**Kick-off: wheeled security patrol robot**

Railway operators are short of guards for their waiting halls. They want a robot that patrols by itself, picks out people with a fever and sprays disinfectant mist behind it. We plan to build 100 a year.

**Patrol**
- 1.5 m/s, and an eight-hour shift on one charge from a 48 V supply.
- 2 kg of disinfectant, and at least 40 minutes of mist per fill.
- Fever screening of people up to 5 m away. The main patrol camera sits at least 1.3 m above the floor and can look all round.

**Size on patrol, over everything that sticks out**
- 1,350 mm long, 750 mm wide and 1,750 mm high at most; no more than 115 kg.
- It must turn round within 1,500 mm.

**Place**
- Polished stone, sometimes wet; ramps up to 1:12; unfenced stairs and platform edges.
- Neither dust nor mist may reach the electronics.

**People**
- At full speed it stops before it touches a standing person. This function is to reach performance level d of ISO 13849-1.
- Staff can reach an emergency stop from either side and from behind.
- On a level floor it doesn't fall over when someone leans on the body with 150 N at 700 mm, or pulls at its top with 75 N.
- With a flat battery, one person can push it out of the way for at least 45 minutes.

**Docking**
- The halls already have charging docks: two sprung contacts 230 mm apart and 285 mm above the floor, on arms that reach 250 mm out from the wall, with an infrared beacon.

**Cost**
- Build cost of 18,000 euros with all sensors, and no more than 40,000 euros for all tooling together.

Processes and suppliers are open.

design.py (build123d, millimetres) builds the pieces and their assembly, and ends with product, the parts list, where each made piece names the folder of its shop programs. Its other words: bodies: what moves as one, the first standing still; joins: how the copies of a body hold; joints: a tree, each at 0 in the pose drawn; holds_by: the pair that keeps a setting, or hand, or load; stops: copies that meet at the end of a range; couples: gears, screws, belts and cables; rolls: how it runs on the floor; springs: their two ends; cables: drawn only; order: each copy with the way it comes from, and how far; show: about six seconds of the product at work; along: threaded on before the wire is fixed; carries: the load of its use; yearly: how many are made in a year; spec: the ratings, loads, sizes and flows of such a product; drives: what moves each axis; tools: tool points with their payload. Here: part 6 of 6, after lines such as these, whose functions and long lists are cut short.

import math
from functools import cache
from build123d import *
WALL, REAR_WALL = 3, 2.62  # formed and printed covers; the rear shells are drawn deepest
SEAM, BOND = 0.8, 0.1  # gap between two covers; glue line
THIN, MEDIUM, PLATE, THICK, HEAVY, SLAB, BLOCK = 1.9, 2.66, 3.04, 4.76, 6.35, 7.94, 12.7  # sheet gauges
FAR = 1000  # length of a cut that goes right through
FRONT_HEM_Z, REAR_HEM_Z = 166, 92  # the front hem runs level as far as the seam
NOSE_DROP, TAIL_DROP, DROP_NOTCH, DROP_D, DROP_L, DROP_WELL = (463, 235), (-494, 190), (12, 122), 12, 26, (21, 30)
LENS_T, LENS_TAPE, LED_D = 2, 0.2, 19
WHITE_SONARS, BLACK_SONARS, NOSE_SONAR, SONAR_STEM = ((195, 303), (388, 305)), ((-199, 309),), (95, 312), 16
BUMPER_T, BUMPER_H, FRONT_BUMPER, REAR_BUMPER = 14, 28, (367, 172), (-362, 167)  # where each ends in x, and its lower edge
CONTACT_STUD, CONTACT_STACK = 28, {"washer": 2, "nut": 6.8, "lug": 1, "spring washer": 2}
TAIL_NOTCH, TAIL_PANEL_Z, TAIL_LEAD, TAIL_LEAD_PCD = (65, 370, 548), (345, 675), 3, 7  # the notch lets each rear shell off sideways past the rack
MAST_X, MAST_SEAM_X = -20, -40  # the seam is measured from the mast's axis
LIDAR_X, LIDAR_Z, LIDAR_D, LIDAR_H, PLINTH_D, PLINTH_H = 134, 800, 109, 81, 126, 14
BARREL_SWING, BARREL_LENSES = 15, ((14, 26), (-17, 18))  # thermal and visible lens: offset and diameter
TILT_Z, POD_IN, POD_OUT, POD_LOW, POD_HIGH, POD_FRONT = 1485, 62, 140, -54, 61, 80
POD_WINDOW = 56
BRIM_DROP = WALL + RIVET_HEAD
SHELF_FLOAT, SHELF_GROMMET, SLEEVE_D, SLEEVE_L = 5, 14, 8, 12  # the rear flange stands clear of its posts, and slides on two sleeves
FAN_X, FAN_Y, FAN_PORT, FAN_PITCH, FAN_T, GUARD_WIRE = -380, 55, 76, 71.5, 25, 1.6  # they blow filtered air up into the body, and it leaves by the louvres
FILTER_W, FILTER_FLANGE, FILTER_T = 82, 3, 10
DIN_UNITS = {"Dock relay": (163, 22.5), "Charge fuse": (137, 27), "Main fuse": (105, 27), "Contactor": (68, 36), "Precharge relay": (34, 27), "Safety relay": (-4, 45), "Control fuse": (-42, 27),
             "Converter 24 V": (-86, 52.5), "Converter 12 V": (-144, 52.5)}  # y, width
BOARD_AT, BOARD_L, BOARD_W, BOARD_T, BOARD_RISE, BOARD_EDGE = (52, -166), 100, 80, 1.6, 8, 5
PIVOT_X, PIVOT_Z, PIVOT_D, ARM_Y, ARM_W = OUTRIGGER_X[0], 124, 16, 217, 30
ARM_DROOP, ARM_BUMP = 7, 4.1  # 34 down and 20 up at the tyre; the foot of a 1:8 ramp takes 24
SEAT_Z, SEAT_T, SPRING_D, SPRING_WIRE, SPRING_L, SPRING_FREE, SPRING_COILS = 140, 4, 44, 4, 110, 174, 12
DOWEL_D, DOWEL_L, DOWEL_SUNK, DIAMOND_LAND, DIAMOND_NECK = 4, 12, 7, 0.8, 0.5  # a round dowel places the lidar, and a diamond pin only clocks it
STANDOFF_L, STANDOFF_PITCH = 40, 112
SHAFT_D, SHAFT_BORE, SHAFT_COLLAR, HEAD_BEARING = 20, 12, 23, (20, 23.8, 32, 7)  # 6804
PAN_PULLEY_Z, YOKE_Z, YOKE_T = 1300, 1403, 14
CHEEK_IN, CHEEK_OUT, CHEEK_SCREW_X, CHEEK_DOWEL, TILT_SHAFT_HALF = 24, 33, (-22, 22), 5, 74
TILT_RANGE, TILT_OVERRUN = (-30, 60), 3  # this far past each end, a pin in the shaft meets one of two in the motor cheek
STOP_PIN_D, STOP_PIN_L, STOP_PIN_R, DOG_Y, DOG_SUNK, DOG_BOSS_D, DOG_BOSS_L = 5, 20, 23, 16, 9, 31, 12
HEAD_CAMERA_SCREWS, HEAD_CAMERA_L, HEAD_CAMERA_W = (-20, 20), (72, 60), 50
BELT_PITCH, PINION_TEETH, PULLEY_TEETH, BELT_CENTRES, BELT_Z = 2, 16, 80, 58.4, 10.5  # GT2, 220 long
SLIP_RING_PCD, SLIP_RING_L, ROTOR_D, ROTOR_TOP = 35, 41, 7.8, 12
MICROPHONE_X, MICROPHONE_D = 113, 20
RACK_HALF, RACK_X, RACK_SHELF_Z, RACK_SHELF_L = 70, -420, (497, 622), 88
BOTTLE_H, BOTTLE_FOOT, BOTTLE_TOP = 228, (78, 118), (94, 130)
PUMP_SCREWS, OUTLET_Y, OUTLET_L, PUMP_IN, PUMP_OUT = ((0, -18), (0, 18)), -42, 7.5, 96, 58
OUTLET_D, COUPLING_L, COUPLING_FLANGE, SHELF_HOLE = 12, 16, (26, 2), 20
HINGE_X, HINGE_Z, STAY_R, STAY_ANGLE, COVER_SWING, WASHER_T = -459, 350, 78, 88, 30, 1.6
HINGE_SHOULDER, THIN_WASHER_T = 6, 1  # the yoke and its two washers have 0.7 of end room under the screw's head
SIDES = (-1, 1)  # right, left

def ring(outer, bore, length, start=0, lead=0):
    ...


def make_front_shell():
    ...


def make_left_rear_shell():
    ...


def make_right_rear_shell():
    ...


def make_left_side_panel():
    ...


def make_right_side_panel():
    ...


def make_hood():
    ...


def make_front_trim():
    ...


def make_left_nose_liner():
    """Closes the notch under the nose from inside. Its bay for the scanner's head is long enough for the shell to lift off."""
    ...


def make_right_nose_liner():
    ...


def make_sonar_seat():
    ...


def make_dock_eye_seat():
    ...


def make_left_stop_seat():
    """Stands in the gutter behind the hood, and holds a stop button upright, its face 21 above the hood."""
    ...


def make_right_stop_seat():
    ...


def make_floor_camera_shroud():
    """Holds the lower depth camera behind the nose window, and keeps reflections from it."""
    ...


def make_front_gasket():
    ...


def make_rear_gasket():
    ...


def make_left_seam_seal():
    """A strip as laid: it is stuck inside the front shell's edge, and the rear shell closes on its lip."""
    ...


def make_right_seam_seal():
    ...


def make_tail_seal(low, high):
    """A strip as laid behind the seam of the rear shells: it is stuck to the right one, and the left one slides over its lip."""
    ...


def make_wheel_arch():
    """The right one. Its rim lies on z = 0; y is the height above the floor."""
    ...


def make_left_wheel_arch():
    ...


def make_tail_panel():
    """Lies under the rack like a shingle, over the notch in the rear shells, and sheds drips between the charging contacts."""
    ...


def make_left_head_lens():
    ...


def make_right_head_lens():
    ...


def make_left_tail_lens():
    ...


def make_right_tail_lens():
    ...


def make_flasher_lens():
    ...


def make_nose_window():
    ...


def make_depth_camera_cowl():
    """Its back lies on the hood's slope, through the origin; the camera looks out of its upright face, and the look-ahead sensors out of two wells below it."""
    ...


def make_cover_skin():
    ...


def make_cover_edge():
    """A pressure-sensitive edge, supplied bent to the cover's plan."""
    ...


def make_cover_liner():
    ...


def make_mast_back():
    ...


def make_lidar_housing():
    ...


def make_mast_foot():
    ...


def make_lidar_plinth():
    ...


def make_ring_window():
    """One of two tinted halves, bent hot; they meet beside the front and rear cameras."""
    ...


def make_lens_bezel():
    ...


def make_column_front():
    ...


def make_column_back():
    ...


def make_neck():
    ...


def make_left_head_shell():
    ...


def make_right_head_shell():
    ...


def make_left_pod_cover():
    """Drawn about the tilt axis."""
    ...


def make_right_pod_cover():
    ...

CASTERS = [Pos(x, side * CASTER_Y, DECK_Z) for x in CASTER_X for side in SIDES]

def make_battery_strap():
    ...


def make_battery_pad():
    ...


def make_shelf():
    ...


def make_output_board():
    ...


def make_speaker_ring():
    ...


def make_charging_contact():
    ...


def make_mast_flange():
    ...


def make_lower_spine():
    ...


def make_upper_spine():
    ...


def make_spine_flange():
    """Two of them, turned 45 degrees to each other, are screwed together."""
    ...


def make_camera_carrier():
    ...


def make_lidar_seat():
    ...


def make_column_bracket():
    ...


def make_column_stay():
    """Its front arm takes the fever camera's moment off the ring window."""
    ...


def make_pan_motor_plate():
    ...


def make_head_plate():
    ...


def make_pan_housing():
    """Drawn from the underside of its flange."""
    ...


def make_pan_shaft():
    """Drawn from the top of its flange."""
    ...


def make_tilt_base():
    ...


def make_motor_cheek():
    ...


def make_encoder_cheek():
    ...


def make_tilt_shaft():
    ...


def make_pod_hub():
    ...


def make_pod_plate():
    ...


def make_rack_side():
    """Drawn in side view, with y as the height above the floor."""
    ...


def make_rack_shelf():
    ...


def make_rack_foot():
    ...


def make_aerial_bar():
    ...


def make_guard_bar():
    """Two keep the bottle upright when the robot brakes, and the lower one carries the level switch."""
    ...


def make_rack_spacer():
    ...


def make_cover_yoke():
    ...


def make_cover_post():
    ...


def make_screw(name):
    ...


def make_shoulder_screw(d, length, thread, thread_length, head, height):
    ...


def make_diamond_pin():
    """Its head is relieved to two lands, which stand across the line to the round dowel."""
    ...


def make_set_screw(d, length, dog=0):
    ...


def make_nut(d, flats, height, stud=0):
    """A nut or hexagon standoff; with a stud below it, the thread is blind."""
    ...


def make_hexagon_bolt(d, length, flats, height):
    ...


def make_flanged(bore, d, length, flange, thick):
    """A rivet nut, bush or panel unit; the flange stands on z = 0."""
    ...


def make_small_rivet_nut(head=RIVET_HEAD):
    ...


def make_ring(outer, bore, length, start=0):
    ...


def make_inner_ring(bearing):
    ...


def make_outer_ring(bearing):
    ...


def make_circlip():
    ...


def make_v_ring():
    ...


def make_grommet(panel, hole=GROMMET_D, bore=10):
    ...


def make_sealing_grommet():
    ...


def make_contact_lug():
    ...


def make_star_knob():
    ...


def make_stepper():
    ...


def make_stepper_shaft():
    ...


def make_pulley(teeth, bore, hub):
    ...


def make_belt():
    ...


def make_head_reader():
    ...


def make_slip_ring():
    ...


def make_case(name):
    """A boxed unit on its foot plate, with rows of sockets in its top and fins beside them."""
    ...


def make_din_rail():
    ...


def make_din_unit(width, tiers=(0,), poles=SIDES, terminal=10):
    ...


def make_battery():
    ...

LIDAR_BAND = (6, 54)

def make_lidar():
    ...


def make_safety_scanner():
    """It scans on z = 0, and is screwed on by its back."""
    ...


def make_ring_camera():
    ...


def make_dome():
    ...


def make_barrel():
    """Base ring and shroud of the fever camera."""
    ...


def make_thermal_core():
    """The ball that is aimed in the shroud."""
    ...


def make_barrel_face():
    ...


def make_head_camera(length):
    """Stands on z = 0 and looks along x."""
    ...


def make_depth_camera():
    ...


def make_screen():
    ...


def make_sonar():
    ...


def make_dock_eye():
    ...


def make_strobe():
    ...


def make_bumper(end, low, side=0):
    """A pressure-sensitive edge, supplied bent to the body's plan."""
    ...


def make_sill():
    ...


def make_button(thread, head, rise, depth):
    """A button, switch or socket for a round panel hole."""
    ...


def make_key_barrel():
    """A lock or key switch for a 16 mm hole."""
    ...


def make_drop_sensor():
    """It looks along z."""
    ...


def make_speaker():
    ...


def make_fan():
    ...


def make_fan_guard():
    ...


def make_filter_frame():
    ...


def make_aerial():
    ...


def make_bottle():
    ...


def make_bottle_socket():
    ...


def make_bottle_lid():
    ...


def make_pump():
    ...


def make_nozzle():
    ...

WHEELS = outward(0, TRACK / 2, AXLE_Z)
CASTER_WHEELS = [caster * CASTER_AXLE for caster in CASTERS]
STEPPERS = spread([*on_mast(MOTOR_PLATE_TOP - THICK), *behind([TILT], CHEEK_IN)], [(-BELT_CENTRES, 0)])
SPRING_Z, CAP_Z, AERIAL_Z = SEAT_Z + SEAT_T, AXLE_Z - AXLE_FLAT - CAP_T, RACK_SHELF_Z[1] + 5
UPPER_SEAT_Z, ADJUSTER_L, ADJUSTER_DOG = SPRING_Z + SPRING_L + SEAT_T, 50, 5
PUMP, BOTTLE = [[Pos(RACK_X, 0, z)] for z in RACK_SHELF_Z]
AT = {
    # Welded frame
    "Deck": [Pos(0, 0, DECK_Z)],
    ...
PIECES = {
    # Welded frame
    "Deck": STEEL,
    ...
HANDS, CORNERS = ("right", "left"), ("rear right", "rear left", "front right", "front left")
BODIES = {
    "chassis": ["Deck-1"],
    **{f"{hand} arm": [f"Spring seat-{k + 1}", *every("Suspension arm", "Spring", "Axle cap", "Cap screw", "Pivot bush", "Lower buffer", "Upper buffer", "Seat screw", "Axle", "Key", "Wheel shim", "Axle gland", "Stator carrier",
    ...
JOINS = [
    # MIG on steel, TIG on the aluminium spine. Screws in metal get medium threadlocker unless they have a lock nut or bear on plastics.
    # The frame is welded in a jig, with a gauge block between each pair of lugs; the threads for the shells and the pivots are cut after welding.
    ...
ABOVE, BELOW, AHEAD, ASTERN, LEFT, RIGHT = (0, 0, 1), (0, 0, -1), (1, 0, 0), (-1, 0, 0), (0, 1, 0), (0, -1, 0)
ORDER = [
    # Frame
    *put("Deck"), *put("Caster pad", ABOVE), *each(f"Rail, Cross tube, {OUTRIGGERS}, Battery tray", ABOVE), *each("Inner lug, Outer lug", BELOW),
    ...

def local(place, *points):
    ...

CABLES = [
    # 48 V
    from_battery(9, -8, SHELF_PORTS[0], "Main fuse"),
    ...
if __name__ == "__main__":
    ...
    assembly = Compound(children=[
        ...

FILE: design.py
        *[at * make_set_screw(10, ADJUSTER_L, ADJUSTER_DOG) for at in AT["Adjuster"]],  # Adjuster
        *[at * make_nut(10, 16, 8.4) for at in AT["Adjuster nut"]],  # Adjuster nut
        *[at * make_battery() for at in AT["Battery"]],  # Battery
        *[at * make_battery_pad() for at in AT["Battery pad"]],  # Battery pad
        *[at * make_battery_strap() for at in AT["Battery strap"]],  # Battery strap
        *[at * make_screw("ISO4762 M5x16") for at in AT["Strap screw"]],  # Strap screw
        *[at * make_shelf() for at in AT["Shelf"]],  # Shelf
        *[at * make_screw("ISO4762 M5x16") for at in AT["Shelf screw"]],  # Shelf screw
        *[at * make_grommet(PLATE, SHELF_GROMMET, SLEEVE_D) for at in AT["Shelf grommet"]],  # Shelf grommet
        *[at * make_ring(SLEEVE_D, 5.3, SLEEVE_L) for at in AT["Shelf sleeve"]],  # Shelf sleeve
        *[at * make_ring(10, 5.3, 1) for at in AT["Shelf washer"]],  # Shelf washer
        *[at * make_screw("ISO4762 M5x25") for at in AT["Sleeve screw"]],  # Sleeve screw
        *[at * make_case("Computer") for at in AT["Computer"]],  # Computer
        *[at * make_case("Servo driver") for at in AT["Servo driver"]],  # Servo driver
        *[at * make_case("Release battery") for at in AT["Release battery"]],  # Release battery
        *[at * make_case("Inertial unit") for at in AT["Inertial unit"]],  # Inertial unit
        *[at * make_case("Ethernet switch") for at in AT["Ethernet switch"]],  # Ethernet switch
        *[at * make_case("Radio router") for at in AT["Radio router"]],  # Radio router
        *[at * make_case("Stepper driver") for at in AT["Stepper driver"]],  # Stepper driver
        *[at * make_small_rivet_nut() for at in AT["Deck rivet nut"]],  # Deck rivet nut
        *[at * make_small_rivet_nut() for at in AT["Shelf rivet nut"]],  # Shelf rivet nut
        *[at * make_screw("ISO4762 M4x12") for at in AT["Deck case screw"]],  # Deck case screw
        *[at * make_screw("ISO4762 M4x12") for at in AT["Shelf case screw"]],  # Shelf case screw
        *[at * make_din_rail() for at in AT["DIN rail"]],  # DIN rail
        *[at * make_screw("ISO7380 M4x10") for at in AT["Rail screw"]],  # Rail screw
        *[at * make_nut(4, 7, 5) for at in AT["Rail nut"]],  # Rail nut
        *[at * make_din_unit(DIN_UNITS["Dock relay"][1], terminal=9) for at in AT["Dock relay"]],  # Dock relay
        *[at * make_din_unit(DIN_UNITS["Charge fuse"][1]) for at in AT["Charge fuse"]],  # Charge fuse
        *[at * make_din_unit(DIN_UNITS["Main fuse"][1]) for at in AT["Main fuse"]],  # Main fuse
        *[at * make_din_unit(DIN_UNITS["Contactor"][1]) for at in AT["Contactor"]],  # Contactor
        *[at * make_din_unit(DIN_UNITS["Precharge relay"][1]) for at in AT["Precharge relay"]],  # Precharge relay
        *[at * make_din_unit(DIN_UNITS["Safety relay"][1], (-1, 0, 1), (-1, 0, 1), 6) for at in AT["Safety relay"]],  # Safety relay
        *[at * make_din_unit(DIN_UNITS["Control fuse"][1]) for at in AT["Control fuse"]],  # Control fuse
        *[at * make_din_unit(DIN_UNITS["Converter 24 V"][1]) for at in AT["Converter 24 V"]],  # Converter 24 V
        *[at * make_din_unit(DIN_UNITS["Converter 12 V"][1]) for at in AT["Converter 12 V"]],  # Converter 12 V
        *[at * make_nut(3, 5.5, BOARD_RISE, 6) for at in AT["Board standoff"]],  # Board standoff
        *[at * make_output_board() for at in AT["Output board"]],  # Output board
        *[at * make_screw("ISO4762 M3x6") for at in AT["Board screw"]],  # Board screw
        *[at * make_fan() for at in AT["Fan"]],  # Fan
        *[at * make_fan_guard() for at in AT["Fan guard"]],  # Fan guard
        *[at * make_filter_frame() for at in AT["Filter frame"]],  # Filter frame
        *[at * make_ring(FAN_PORT, 0, FILTER_T) for at in AT["Filter mat"]],  # Filter mat
        *[at * make_screw("ISO4762 M4x40") for at in AT["Fan screw"]],  # Fan screw
        *[at * make_nut(4, 7, 5) for at in AT["Fan nut"]],  # Fan nut
        *[at * make_drop_sensor() for at in AT["Drop sensor"]],  # Drop sensor
        *[at * make_drop_sensor() for at in AT["Floor sensor"]],  # Floor sensor
        *[at * make_nut(DROP_D, 17, 4) for at in AT["Drop sensor nut"]],  # Drop sensor nut
        *[at * make_safety_scanner() for at in AT["Safety scanner"]],  # Safety scanner
        *[at * make_screw("ISO4762 M5x12") for at in AT["Scanner screw"]],  # Scanner screw
        *[at * make_grommet(PLATE) for at in AT["Deck grommet"]],  # Deck grommet
        *[at * make_nut(4, 7, 30, 8) for at in AT["Short standoff"]],  # Short standoff
        *[at * make_nut(4, 7, 40, 8) for at in AT["Long standoff"]],  # Long standoff
        *[at * make_nut(4, 7, 3.2) for at in AT["Standoff nut"]],  # Standoff nut
        *[at * make_front_trim() for at in AT["Front trim"]],  # Front trim
        *[at * make_screw("ISO7380 M4x10") for at in AT["Trim screw"]],  # Trim screw
        *[at * make_right_rear_shell() for at in AT["Right rear shell"]],  # Right rear shell
        *[at * make_left_rear_shell() for at in AT["Left rear shell"]],  # Left rear shell
        *[at * make_right_side_panel() for at in AT["Right side panel"]],  # Right side panel
        *[at * make_left_side_panel() for at in AT["Left side panel"]],  # Left side panel
        *[at * make_ring(LED_D - BOND, 0, 18) for at in AT["Tail lamp"]],  # Tail lamp
        *[at * make_right_tail_lens() for at in AT["Right tail lens"]],  # Right tail lens
        *[at * make_left_tail_lens() for at in AT["Left tail lens"]],  # Left tail lens
        *[at * make_sonar() for at in AT["Black sonar"]],  # Black sonar
        *[at * make_dock_eye() for at in AT["Dock eye"]],  # Dock eye
        *[at * make_dock_eye_seat() for at in AT["Dock eye seat"]],  # Dock eye seat
        *[at * make_speaker_ring() for at in AT["Speaker ring"]],  # Speaker ring
        *[at * make_speaker() for at in AT["Speaker"]],  # Speaker
        *[at * make_screw("TAPPING 3.5x9.5") for at in AT["Speaker screw"]],  # Speaker screw
        *[at * make_charging_contact() for at in AT["Charging contact"]],  # Charging contact
        *[at * make_ring(24, 8.4, CONTACT_STACK["washer"]) for at in AT["Contact washer"]],  # Contact washer
        *[at * make_nut(8, 13, CONTACT_STACK["nut"]) for at in AT["Contact nut"]],  # Contact nut
        *[at * make_contact_lug() for at in AT["Contact lug"]],  # Contact lug
        *[at * make_ring(18, 8.4, CONTACT_STACK["spring washer"]) for at in AT["Lug washer"]],  # Lug washer
        *[at * make_nut(8, 13, CONTACT_STACK["nut"]) for at in AT["Lug nut"]],  # Lug nut
        *[at * make_button(22, 24, 12, 34) for at in AT["Isolator"]],  # Isolator
        *[at * make_button(22, 24, 12, 34) for at in AT["Charge socket"]],  # Charge socket
        *[at * make_nut(22, 27, 5) for at in AT["Tail nut"]],  # Tail nut
        *[at * make_screw("ISO7380 M4x8") for at in AT["Rear shell screw"]],  # Rear shell screw
        *[at * make_screw("ISO7380 M4x10") for at in AT["Tail screw"]],  # Tail screw
        *[at * make_front_shell() for at in AT["Front shell"]],  # Front shell
        *[at * make_right_nose_liner() for at in AT["Right nose liner"]],  # Right nose liner
        *[at * make_left_nose_liner() for at in AT["Left nose liner"]],  # Left nose liner
        *[at * make_nose_window() for at in AT["Nose window"]],  # Nose window
        *[at * make_floor_camera_shroud() for at in AT["Floor camera shroud"]],  # Floor camera shroud
        *[at * make_ring(LED_D - BOND, 0, 18) for at in AT["Head lamp"]],  # Head lamp
        *[at * make_right_head_lens() for at in AT["Right head lens"]],  # Right head lens
        *[at * make_left_head_lens() for at in AT["Left head lens"]],  # Left head lens
        *[at * make_sonar() for at in AT["White sonar"]],  # White sonar
        *[at * make_sonar_seat() for at in AT["Sonar seat"]],  # Sonar seat
        *[at * make_wheel_arch() for at in AT["Wheel arch"]],  # Wheel arch
        *[at * make_left_wheel_arch() for at in AT["Left wheel arch"]],  # Left wheel arch
        *[at * make_screw("TAPPING 3.5x13") for at in AT["Arch screw"]],  # Arch screw
        *[at * make_screw("ISO7380 M4x16") for at in AT["Arch toe screw"]],  # Arch toe screw
        *[at * make_screw("ISO7380 M4x8") for at in AT["Front shell screw"]],  # Front shell screw
        *[at * make_small_rivet_nut() for at in AT["Front brim nut"]],  # Front brim nut
        *[at * make_small_rivet_nut(BRIM_DROP - REAR_WALL) for at in AT["Rear brim nut"]],  # Rear brim nut
        *[at * make_bumper(*REAR_BUMPER, -1) for at in AT["Right rear bumper"]],  # Right rear bumper
        *[at * make_bumper(*REAR_BUMPER, 1) for at in AT["Left rear bumper"]],  # Left rear bumper
        *[at * make_bumper(*FRONT_BUMPER) for at in AT["Front bumper"]],  # Front bumper
        *[at * make_sill() for at in AT["Sill"]],  # Sill
        *[at * make_right_seam_seal() for at in AT["Right seam seal"]],  # Right seam seal
        *[at * make_left_seam_seal() for at in AT["Left seam seal"]],  # Left seam seal
        *[at * make_tail_seal(FRONT_HEM_Z, TAIL_NOTCH[1]) for at in AT["Lower tail seal"]],  # Lower tail seal
        *[at * make_tail_seal(TAIL_NOTCH[2], FAR) for at in AT["Upper tail seal"]],  # Upper tail seal
        *[at * make_hood() for at in AT["Hood"]],  # Hood
        *[at * make_front_gasket() for at in AT["Front gasket"]],  # Front gasket
        *[at * make_rear_gasket() for at in AT["Rear gasket"]],  # Rear gasket
        *[at * make_screen() for at in AT["Screen"]],  # Screen
        *[at * make_depth_camera_cowl() for at in AT["Depth camera cowl"]],  # Depth camera cowl
        *[at * make_depth_camera() for at in AT["Depth camera"]],  # Depth camera
        *[at * make_screw("ISO7380 M3x8") for at in AT["Depth camera screw"]],  # Depth camera screw
        *[at * make_strobe() for at in AT["Strobe"]],  # Strobe
        *[at * make_flasher_lens() for at in AT["Red flasher lens"]],  # Red flasher lens
        *[at * make_flasher_lens() for at in AT["Blue flasher lens"]],  # Blue flasher lens
        *[at * make_button(16, 16, 6, 20) for at in AT["Start button"]],  # Start button
        *[at * make_button(16, 24, 15, 20) for at in AT["Stop button"]],  # Stop button
        *[at * make_right_stop_seat() for at in AT["Right stop seat"]],  # Right stop seat
        *[at * make_left_stop_seat() for at in AT["Left stop seat"]],  # Left stop seat
        *[at * make_button(16, 30, 16, 20) for at in AT["Hood stop button"]],  # Hood stop button
        *[at * make_key_barrel() for at in AT["Brake release"]],  # Brake release
        *[at * make_nut(16, 19, 4) for at in AT["Button nut"]],  # Button nut
        *[at * make_screw("ISO7380 M4x12") for at in AT["Brim screw"]],  # Brim screw
        *[at * make_screw("ISO7380 M4x8") for at in AT["Hood screw"]],  # Hood screw
        *[at * make_mast_flange() for at in AT["Mast flange"]],  # Mast flange
        *[at * make_lower_spine() for at in AT["Lower spine"]],  # Lower spine
        *[at * make_spine_flange() for at in AT["Spine flange"]],  # Spine flange
        *[at * make_screw("ISO4762 M6x16") for at in AT["Mast screw"]],  # Mast screw
        *[at * make_lidar_seat() for at in AT["Lidar seat"]],  # Lidar seat
        *[at * ring(DOWEL_D, 0, DOWEL_L, lead=0.4) for at in AT["Lidar dowel"]],  # Lidar dowel
        *[at * make_diamond_pin() for at in AT["Lidar diamond pin"]],  # Lidar diamond pin
        *[at * make_lidar() for at in AT["Lidar"]],  # Lidar

        *[at * make_ring(LIDAR_D - 1, LIDAR_D - 6, LIDAR_BAND[1] - LIDAR_BAND[0], LIDAR_BAND[0]) for at in AT["Lidar band"]],  # Lidar band
        *[at * make_screw("ISO4762 M5x16") for at in AT["Lidar screw"]],  # Lidar screw
        *[at * make_screw("ISO4762 M4x12") for at in AT["Lidar seat screw"]],  # Lidar seat screw
        *[at * make_mast_foot() for at in AT["Mast foot"]],  # Mast foot
        *[at * make_lidar_plinth() for at in AT["Lidar plinth"]],  # Lidar plinth
        *[at * make_screw("ISO7380 M4x40") for at in AT["Foot screw"]],  # Foot screw
        *[at * make_lidar_housing() for at in AT["Lidar housing"]],  # Lidar housing
        *[at * make_mast_back() for at in AT["Mast back"]],  # Mast back
        *[at * make_camera_carrier() for at in AT["Camera carrier"]],  # Camera carrier
        *[at * make_screw("TAPPING 3.5x13") for at in AT["Carrier screw"]],  # Carrier screw
        *[at * make_ring_camera() for at in AT["Ring camera"]],  # Ring camera
        *[at * make_screw("ISO4762 M3x8") for at in AT["Ring camera screw"]],  # Ring camera screw
        *[at * make_ring_window() for at in AT["Ring window"]],  # Ring window
        *[at * make_lens_bezel() for at in AT["Lens bezel"]],  # Lens bezel
        *[at * make_screw("ISO7380 M3x14") for at in AT["Bezel screw"]],  # Bezel screw
        *[at * make_nut(3, 5.5, 4) for at in AT["Bezel nut"]],  # Bezel nut
        *[at * make_dome() for at in AT["Dome"]],  # Dome
        *[at * make_upper_spine() for at in AT["Upper spine"]],  # Upper spine
        *[at * make_column_bracket() for at in AT["Column bracket"]],  # Column bracket
        *[at * make_column_stay() for at in AT["Column stay"]],  # Column stay
        *[at * make_pan_motor_plate() for at in AT["Pan motor plate"]],  # Pan motor plate
        *[at * make_screw("ISO4762 M5x16") for at in AT["Spine screw"]],  # Spine screw
        *[at * make_column_front() for at in AT["Column front"]],  # Column front
        *[at * make_column_back() for at in AT["Column back"]],  # Column back
        *[at * make_screw("ISO7380 M4x12") for at in AT["Column screw"]],  # Column screw
        *[at * make_flanged(0, MICROPHONE_D - 0.4, 12, 26, 4) for at in AT["Microphone"]],  # Microphone
        *[at * make_barrel() for at in AT["Barrel"]],  # Barrel
        *[at * make_screw("ISO7380 M4x10") for at in AT["Barrel screw"]],  # Barrel screw
        *[at * make_thermal_core() for at in AT["Thermal core"]],  # Thermal core
        *[at * make_barrel_face() for at in AT["Barrel face"]],  # Barrel face
        *[at * make_nut(4, 7, STANDOFF_L) for at in AT["Head standoff"]],  # Head standoff
        *[at * make_screw("ISO4762 M4x12") for at in AT["Standoff screw"]],  # Standoff screw
        *[at * make_stepper() for at in AT["Stepper"]],  # Stepper
        *[at * make_stepper_shaft() for at in AT["Stepper shaft"]],  # Stepper shaft
        *[at * make_screw("ISO4762 M3x8") for at in AT["Pan motor screw"]],  # Pan motor screw
        *[at * make_screw("ISO4762 M3x12") for at in AT["Tilt motor screw"]],  # Tilt motor screw
        *[at * make_pulley(PINION_TEETH, 5, 13) for at in AT["Pinion"]],  # Pinion
        *[at * make_set_screw(3, 4) for at in AT["Pinion screw"]],  # Pinion screw
        *[at * make_pulley(PULLEY_TEETH, SHAFT_D, 32) for at in AT["Pulley"]],  # Pulley
        *[at * make_set_screw(3, 6) for at in AT["Pulley screw"]],  # Pulley screw
        *[at * make_belt() for at in AT["Belt"]],  # Belt
        *[at * make_slip_ring() for at in AT["Slip ring"]],  # Slip ring
        *[at * make_ring(ROTOR_D, 6.6, ROTOR_TOP + 9.8, -9.8) for at in AT["Slip ring rotor"]],  # Slip ring rotor
        *[at * make_ring(SHAFT_BORE + 0.5, ROTOR_D - 0.3, 8) for at in AT["Rotor sleeve"]],  # Rotor sleeve
        *[at * make_screw("ISO7380 M3x6") for at in AT["Slip ring screw"]],  # Slip ring screw
        *[at * make_head_plate() for at in AT["Head plate"]],  # Head plate
        *[at * make_screw("ISO7380 M4x20") for at in AT["Head plate screw"]],  # Head plate screw
        *[at * make_pan_housing() for at in AT["Pan housing"]],  # Pan housing
        *[at * make_screw("ISO4762 M4x16") for at in AT["Housing screw"]],  # Housing screw
        *[at * make_inner_ring(HEAD_BEARING) for at in AT["Head bearing inner"]],  # Head bearing inner
        *[at * make_outer_ring(HEAD_BEARING) for at in AT["Head bearing outer"]],  # Head bearing outer
        *[at * make_neck() for at in AT["Neck"]],  # Neck
        *[at * make_screw("TAPPING 3.5x22") for at in AT["Neck screw"]],  # Neck screw
        *[at * make_pan_shaft() for at in AT["Pan shaft"]],  # Pan shaft
        *[at * make_v_ring() for at in AT["V ring"]],  # V ring
        *[at * make_circlip() for at in AT["Circlip"]],  # Circlip
        *[at * make_ring(35, SHAFT_D, 8) for at in AT["Head code ring"]],  # Head code ring
        *[at * make_head_reader() for at in AT["Head reader"]],  # Head reader
        *[at * make_screw("ISO4762 M3x16") for at in AT["Reader screw"]],  # Reader screw
        *[at * make_tilt_base() for at in AT["Tilt base"]],  # Tilt base
        *[at * make_screw("ISO4762 M4x25") for at in AT["Tilt base screw"]],  # Tilt base screw
        *[at * ring(CHEEK_DOWEL, 0, 12, lead=0.5) for at in AT["Cheek dowel"]],  # Cheek dowel
        *[at * make_encoder_cheek() for at in AT["Encoder cheek"]],  # Encoder cheek
        *[at * make_motor_cheek() for at in AT["Motor cheek"]],  # Motor cheek
        *[at * make_screw("ISO4762 M4x16") for at in AT["Cheek screw"]],  # Cheek screw
        *[at * make_tilt_shaft() for at in AT["Tilt shaft"]],  # Tilt shaft
        *[at * ring(STOP_PIN_D, 0, STOP_PIN_L, lead=0.5) for at in AT["Tilt stop pin"]],  # Tilt stop pin
        *[at * make_right_head_shell() for at in AT["Right head shell"]],  # Right head shell
        *[at * make_left_head_shell() for at in AT["Left head shell"]],  # Left head shell
        *[at * make_screw("ISO4762 M4x12") for at in AT["Head shell screw"]],  # Head shell screw
        *[at * make_pod_plate() for at in AT["Pod plate"]],  # Pod plate
        *[at * make_pod_hub() for at in AT["Pod hub"]],  # Pod hub
        *[at * make_screw("ISO4762 M3x12") for at in AT["Pod hub screw"]],  # Pod hub screw
        *[at * make_set_screw(4, 10) for at in AT["Pod set screw"]],  # Pod set screw
        *[at * make_head_camera(HEAD_CAMERA_L[0]) for at in AT["Zoom camera"]],  # Zoom camera
        *[at * make_head_camera(HEAD_CAMERA_L[1]) for at in AT["Night camera"]],  # Night camera
        *[at * make_screw("ISO4762 M4x8") for at in AT["Head camera screw"]],  # Head camera screw
        *[at * make_right_pod_cover() for at in AT["Right pod cover"]],  # Right pod cover
        *[at * make_left_pod_cover() for at in AT["Left pod cover"]],  # Left pod cover
        *[at * make_ring(POD_WINDOW + 1.5, 0, 1.5) for at in AT["Pod window"]],  # Pod window
        *[at * make_screw("ISO7380 M3x20") for at in AT["Pod cover screw"]],  # Pod cover screw
        *[at * make_tail_panel() for at in AT["Tail panel"]],  # Tail panel
        *[at * make_sealing_grommet() for at in AT["Grommet"]],  # Grommet
        *[at * make_rack_spacer() for at in AT["Rack spacer"]],  # Rack spacer
        *[at * make_rack_side() for at in AT["Rack side"]],  # Rack side
        *[at * make_rack_shelf() for at in AT["Rack shelf"]],  # Rack shelf
        *[at * make_rack_foot() for at in AT["Rack foot"]],  # Rack foot
        *[at * make_aerial_bar() for at in AT["Aerial bar"]],  # Aerial bar
        *[at * make_guard_bar() for at in AT["Guard bar"]],  # Guard bar
        *[at * make_screw("ISO4762 M5x30") for at in AT["Rack screw"]],  # Rack screw
        *[at * make_aerial() for at in AT["Aerial"]],  # Aerial
        *[at * make_grommet(THIN, SHELF_HOLE, 15) for at in AT["Rack grommet"]],  # Rack grommet
        *[at * make_pump() for at in AT["Pump"]],  # Pump
        *[at * make_screw("ISO4762 M4x8") for at in AT["Pump screw"]],  # Pump screw
        *[at * make_bottle_socket() for at in AT["Bottle socket"]],  # Bottle socket
        *[at * make_nut(18, 22, 5) for at in AT["Socket nut"]],  # Socket nut
        *[at * make_bottle() for at in AT["Bottle"]],  # Bottle
        *[at * make_bottle_lid() for at in AT["Bottle lid"]],  # Bottle lid
        *[at * make_ring(18, 0, 3) for at in AT["Level switch"]],  # Level switch
        *[at * make_cover_skin() for at in AT["Cover skin"]],  # Cover skin
        *[at * make_flanged(0, SONAR_STEM - BOND, 16, 22, 1.5) for at in AT["Cover sonar"]],  # Cover sonar
        *[at * make_cover_edge() for at in AT["Cover edge"]],  # Cover edge
        *[at * make_key_barrel() for at in AT["Cover lock"]],  # Cover lock
        *[at * make_nozzle() for at in AT["Nozzle"]],  # Nozzle
        *[at * make_nut(12, 18, 6) for at in AT["Nozzle nut"]],  # Nozzle nut
        *[at * make_cover_post() for at in AT["Cover post"]],  # Cover post
        *[at * make_ring(6, 5, 8, -8) for at in AT["Post insert"]],  # Post insert
        *[at * make_cover_liner() for at in AT["Cover liner"]],  # Cover liner
        *[at * make_cover_yoke() for at in AT["Cover yoke"]],  # Cover yoke
        *[at * make_screw("ISO7380 M5x12") for at in AT["Yoke screw"]],  # Yoke screw
        *[at * make_ring(16, 8.4, WASHER_T) for at in AT["Hinge washer"]],  # Hinge washer
        *[at * make_ring(16, 8.4, THIN_WASHER_T) for at in AT["Thin hinge washer"]],  # Thin hinge washer
        *[at * make_shoulder_screw(8, HINGE_SHOULDER, 6, 11, 13, 5.5) for at in AT["Hinge screw"]],  # Hinge screw
        *[at * make_nut(6, 10, 7) for at in AT["Hinge nut"]],  # Hinge nut
        *[at * make_ring(18, 6.4, WASHER_T) for at in AT["Friction washer"]],  # Friction washer
        *[at * make_hexagon_bolt(6, 16, 10, 4) for at in AT["Clamp bolt"]],  # Clamp bolt
        *[at * make_star_knob() for at in AT["Star knob"]],  # Star knob
    ])

product = {
    "name": "Wheeled patrol robot with fever screening and disinfectant sprayer",
    "yearly": 100,
    "pieces": {name: piece if "bought" in piece else {**piece, "folder": piece["folder"] or name.lower().replace(" ", "_")} for name, piece in PIECES.items()},
    "bodies": BODIES,
    "joins": JOINS,
    "joints": [
        *[{"name": f"{hand} suspension", "type": "hinge", "on": "chassis", "moves": f"{hand} arm", "at": [PIVOT_X, side * ARM_Y, PIVOT_Z], "axis": RIGHT,
           "range": [-ARM_DROOP, ARM_BUMP], "holds_by": "load"}  # the spring presses the wheel on the floor, and below 0 into a hollow
          for hand, side in zip(HANDS, SIDES)],
        *[{"name": f"{hand} wheel", "type": "hinge", "on": f"{hand} arm", "moves": f"{hand} wheel", "at": list(at.position), "axis": LEFT} for hand, at in zip(HANDS, WHEELS)],
        *[{"name": f"{corner} swivel", "type": "hinge", "on": "chassis", "moves": f"{corner} fork", "at": list(at.position), "axis": ABOVE} for corner, at in zip(CORNERS, CASTERS)],
        *[{"name": f"{corner} caster", "type": "hinge", "on": f"{corner} fork", "moves": f"{corner} caster", "at": list(at.position), "axis": LEFT}
          for corner, at in zip(CORNERS, CASTER_WHEELS)],
        {"name": "pan", "type": "hinge", "on": "chassis", "moves": "head", "at": [MAST_X, 0, YOKE_Z], "axis": ABOVE, "range": [-180, 180]},
        {"name": "pan rotor", "type": "hinge", "on": "chassis", "moves": "pan rotor", "at": list(STEPPERS[0].position), "axis": ABOVE},
        {"name": "tilt", "type": "hinge", "on": "head", "moves": "pods", "at": [MAST_X, 0, TILT_Z], "axis": RIGHT, "range": list(TILT_RANGE)},
        {"name": "tilt rotor", "type": "hinge", "on": "head", "moves": "tilt rotor", "at": list(STEPPERS[1].position), "axis": RIGHT},
        {"name": "turret", "type": "hinge", "on": "chassis", "moves": "turret", "at": list(AT["Thermal core"][0].position), "axis": RIGHT, "range": [-BARREL_SWING, BARREL_SWING],
         "holds_by": ["Barrel-1", "Thermal core-1"]},
        {"name": "cover", "type": "hinge", "on": "chassis", "moves": "cover", "at": [HINGE_X, 0, HINGE_Z], "axis": RIGHT, "range": [0, COVER_SWING],
         "holds_by": ["Friction washer-1", "Cover yoke-1"]},
    ],
    "stops": [*[{"joint": f"{hand} suspension", "at": at, "between": [f"{buffer}-{k + 1}", stop]} for k, hand in enumerate(HANDS)
                for at, buffer, stop in ((-ARM_DROOP, "Lower buffer", "Deck-1"), (ARM_BUMP, "Upper buffer", f"Spring tower-{k + 1}"))],
              *[{"joint": "cover", "at": at, "between": ["Clamp bolt-1", "Cover yoke-1"]} for at in (0, COVER_SWING)]],
    "couples": [{"follows": f"{axis} rotor", "drive": axis, "between": [f"Pinion-{n}", f"Pulley-{n}"], "belt": f"Belt-{n}"} for n, axis in ((1, "pan"), (2, "tilt"))],
    "springs": [{"copy": f"Spring-{k + 1}", "from": [f"{HANDS[k]} arm", [0, side * ARM_Y, SPRING_Z]], "to": ["chassis", [0, side * ARM_Y, SPRING_Z + SPRING_L]]} for k, side in enumerate(SIDES)],
    "drives": [*[{"joint": f"{hand} wheel", "by": [f"Stator-{k + 1}", f"Magnet ring-{k + 1}"], "rated": 7.5, "peak": 18, "speed": 780, "brake": True} for k, hand in enumerate(HANDS)],
               {"joint": "pan", "by": ["Stepper-1", "Stepper shaft-1"], "rated": 0.7, "peak": 1.4, "speed": 60},  # what the belts carry
               {"joint": "tilt", "by": ["Stepper-2", "Stepper shaft-2"], "rated": 0.7, "peak": 1.4, "speed": 30}],
    "tools": [{"on": "Bottle-1", "at": [RACK_X, 0, RACK_SHELF_Z[1] + BOTTLE_H / 2], "payload_kg": 2}],
    "rolls": {"along": AHEAD, "wheels": [*[[f"{hand} wheel", f"Tyre-{k + 1}"] for k, hand in enumerate(HANDS)],
                                         *[[f"{corner} caster", f"Caster tread-{k + 1}"] for k, corner in enumerate(CORNERS)]]},
    "carries": [{"on": ["Bottle-1"], "newtons": 20}],
    "cables": CABLES,
    "order": ORDER,
    "show": [{"move": {"roll": 600, "pan": -70}, "seconds": 1.5}, {"light": True, "move": {"tilt": 45, "pan": -110}, "seconds": 1},
             {"move": {"roll": 1100, "pan": 90, "tilt": -20}, "seconds": 2}, {"move": {"pan": 0, "tilt": 0, "cover": COVER_SWING}, "seconds": 1}, {"move": {"cover": 0}, "seconds": 0.7}],
    "spec": {"grams": 95000,
             "size": [None, None, 1550], "volts": 48, "watts": 177, "run_hours": 8,
             "flows": [{"of": "water", "bar": bar, "in": list(inlet), "out": list(outlet), "bore": 3}
                       for bar, (inlet, outlet) in ((0, local(BOTTLE[0], (0, OUTLET_Y, 3), (0, OUTLET_Y, 2 - COUPLING_L))),
                                                    (6, local(PUMP[0], (0, OUTLET_Y, PUMP_IN - 2), (0, OUTLET_Y, PUMP_OUT + 2))))]},
}
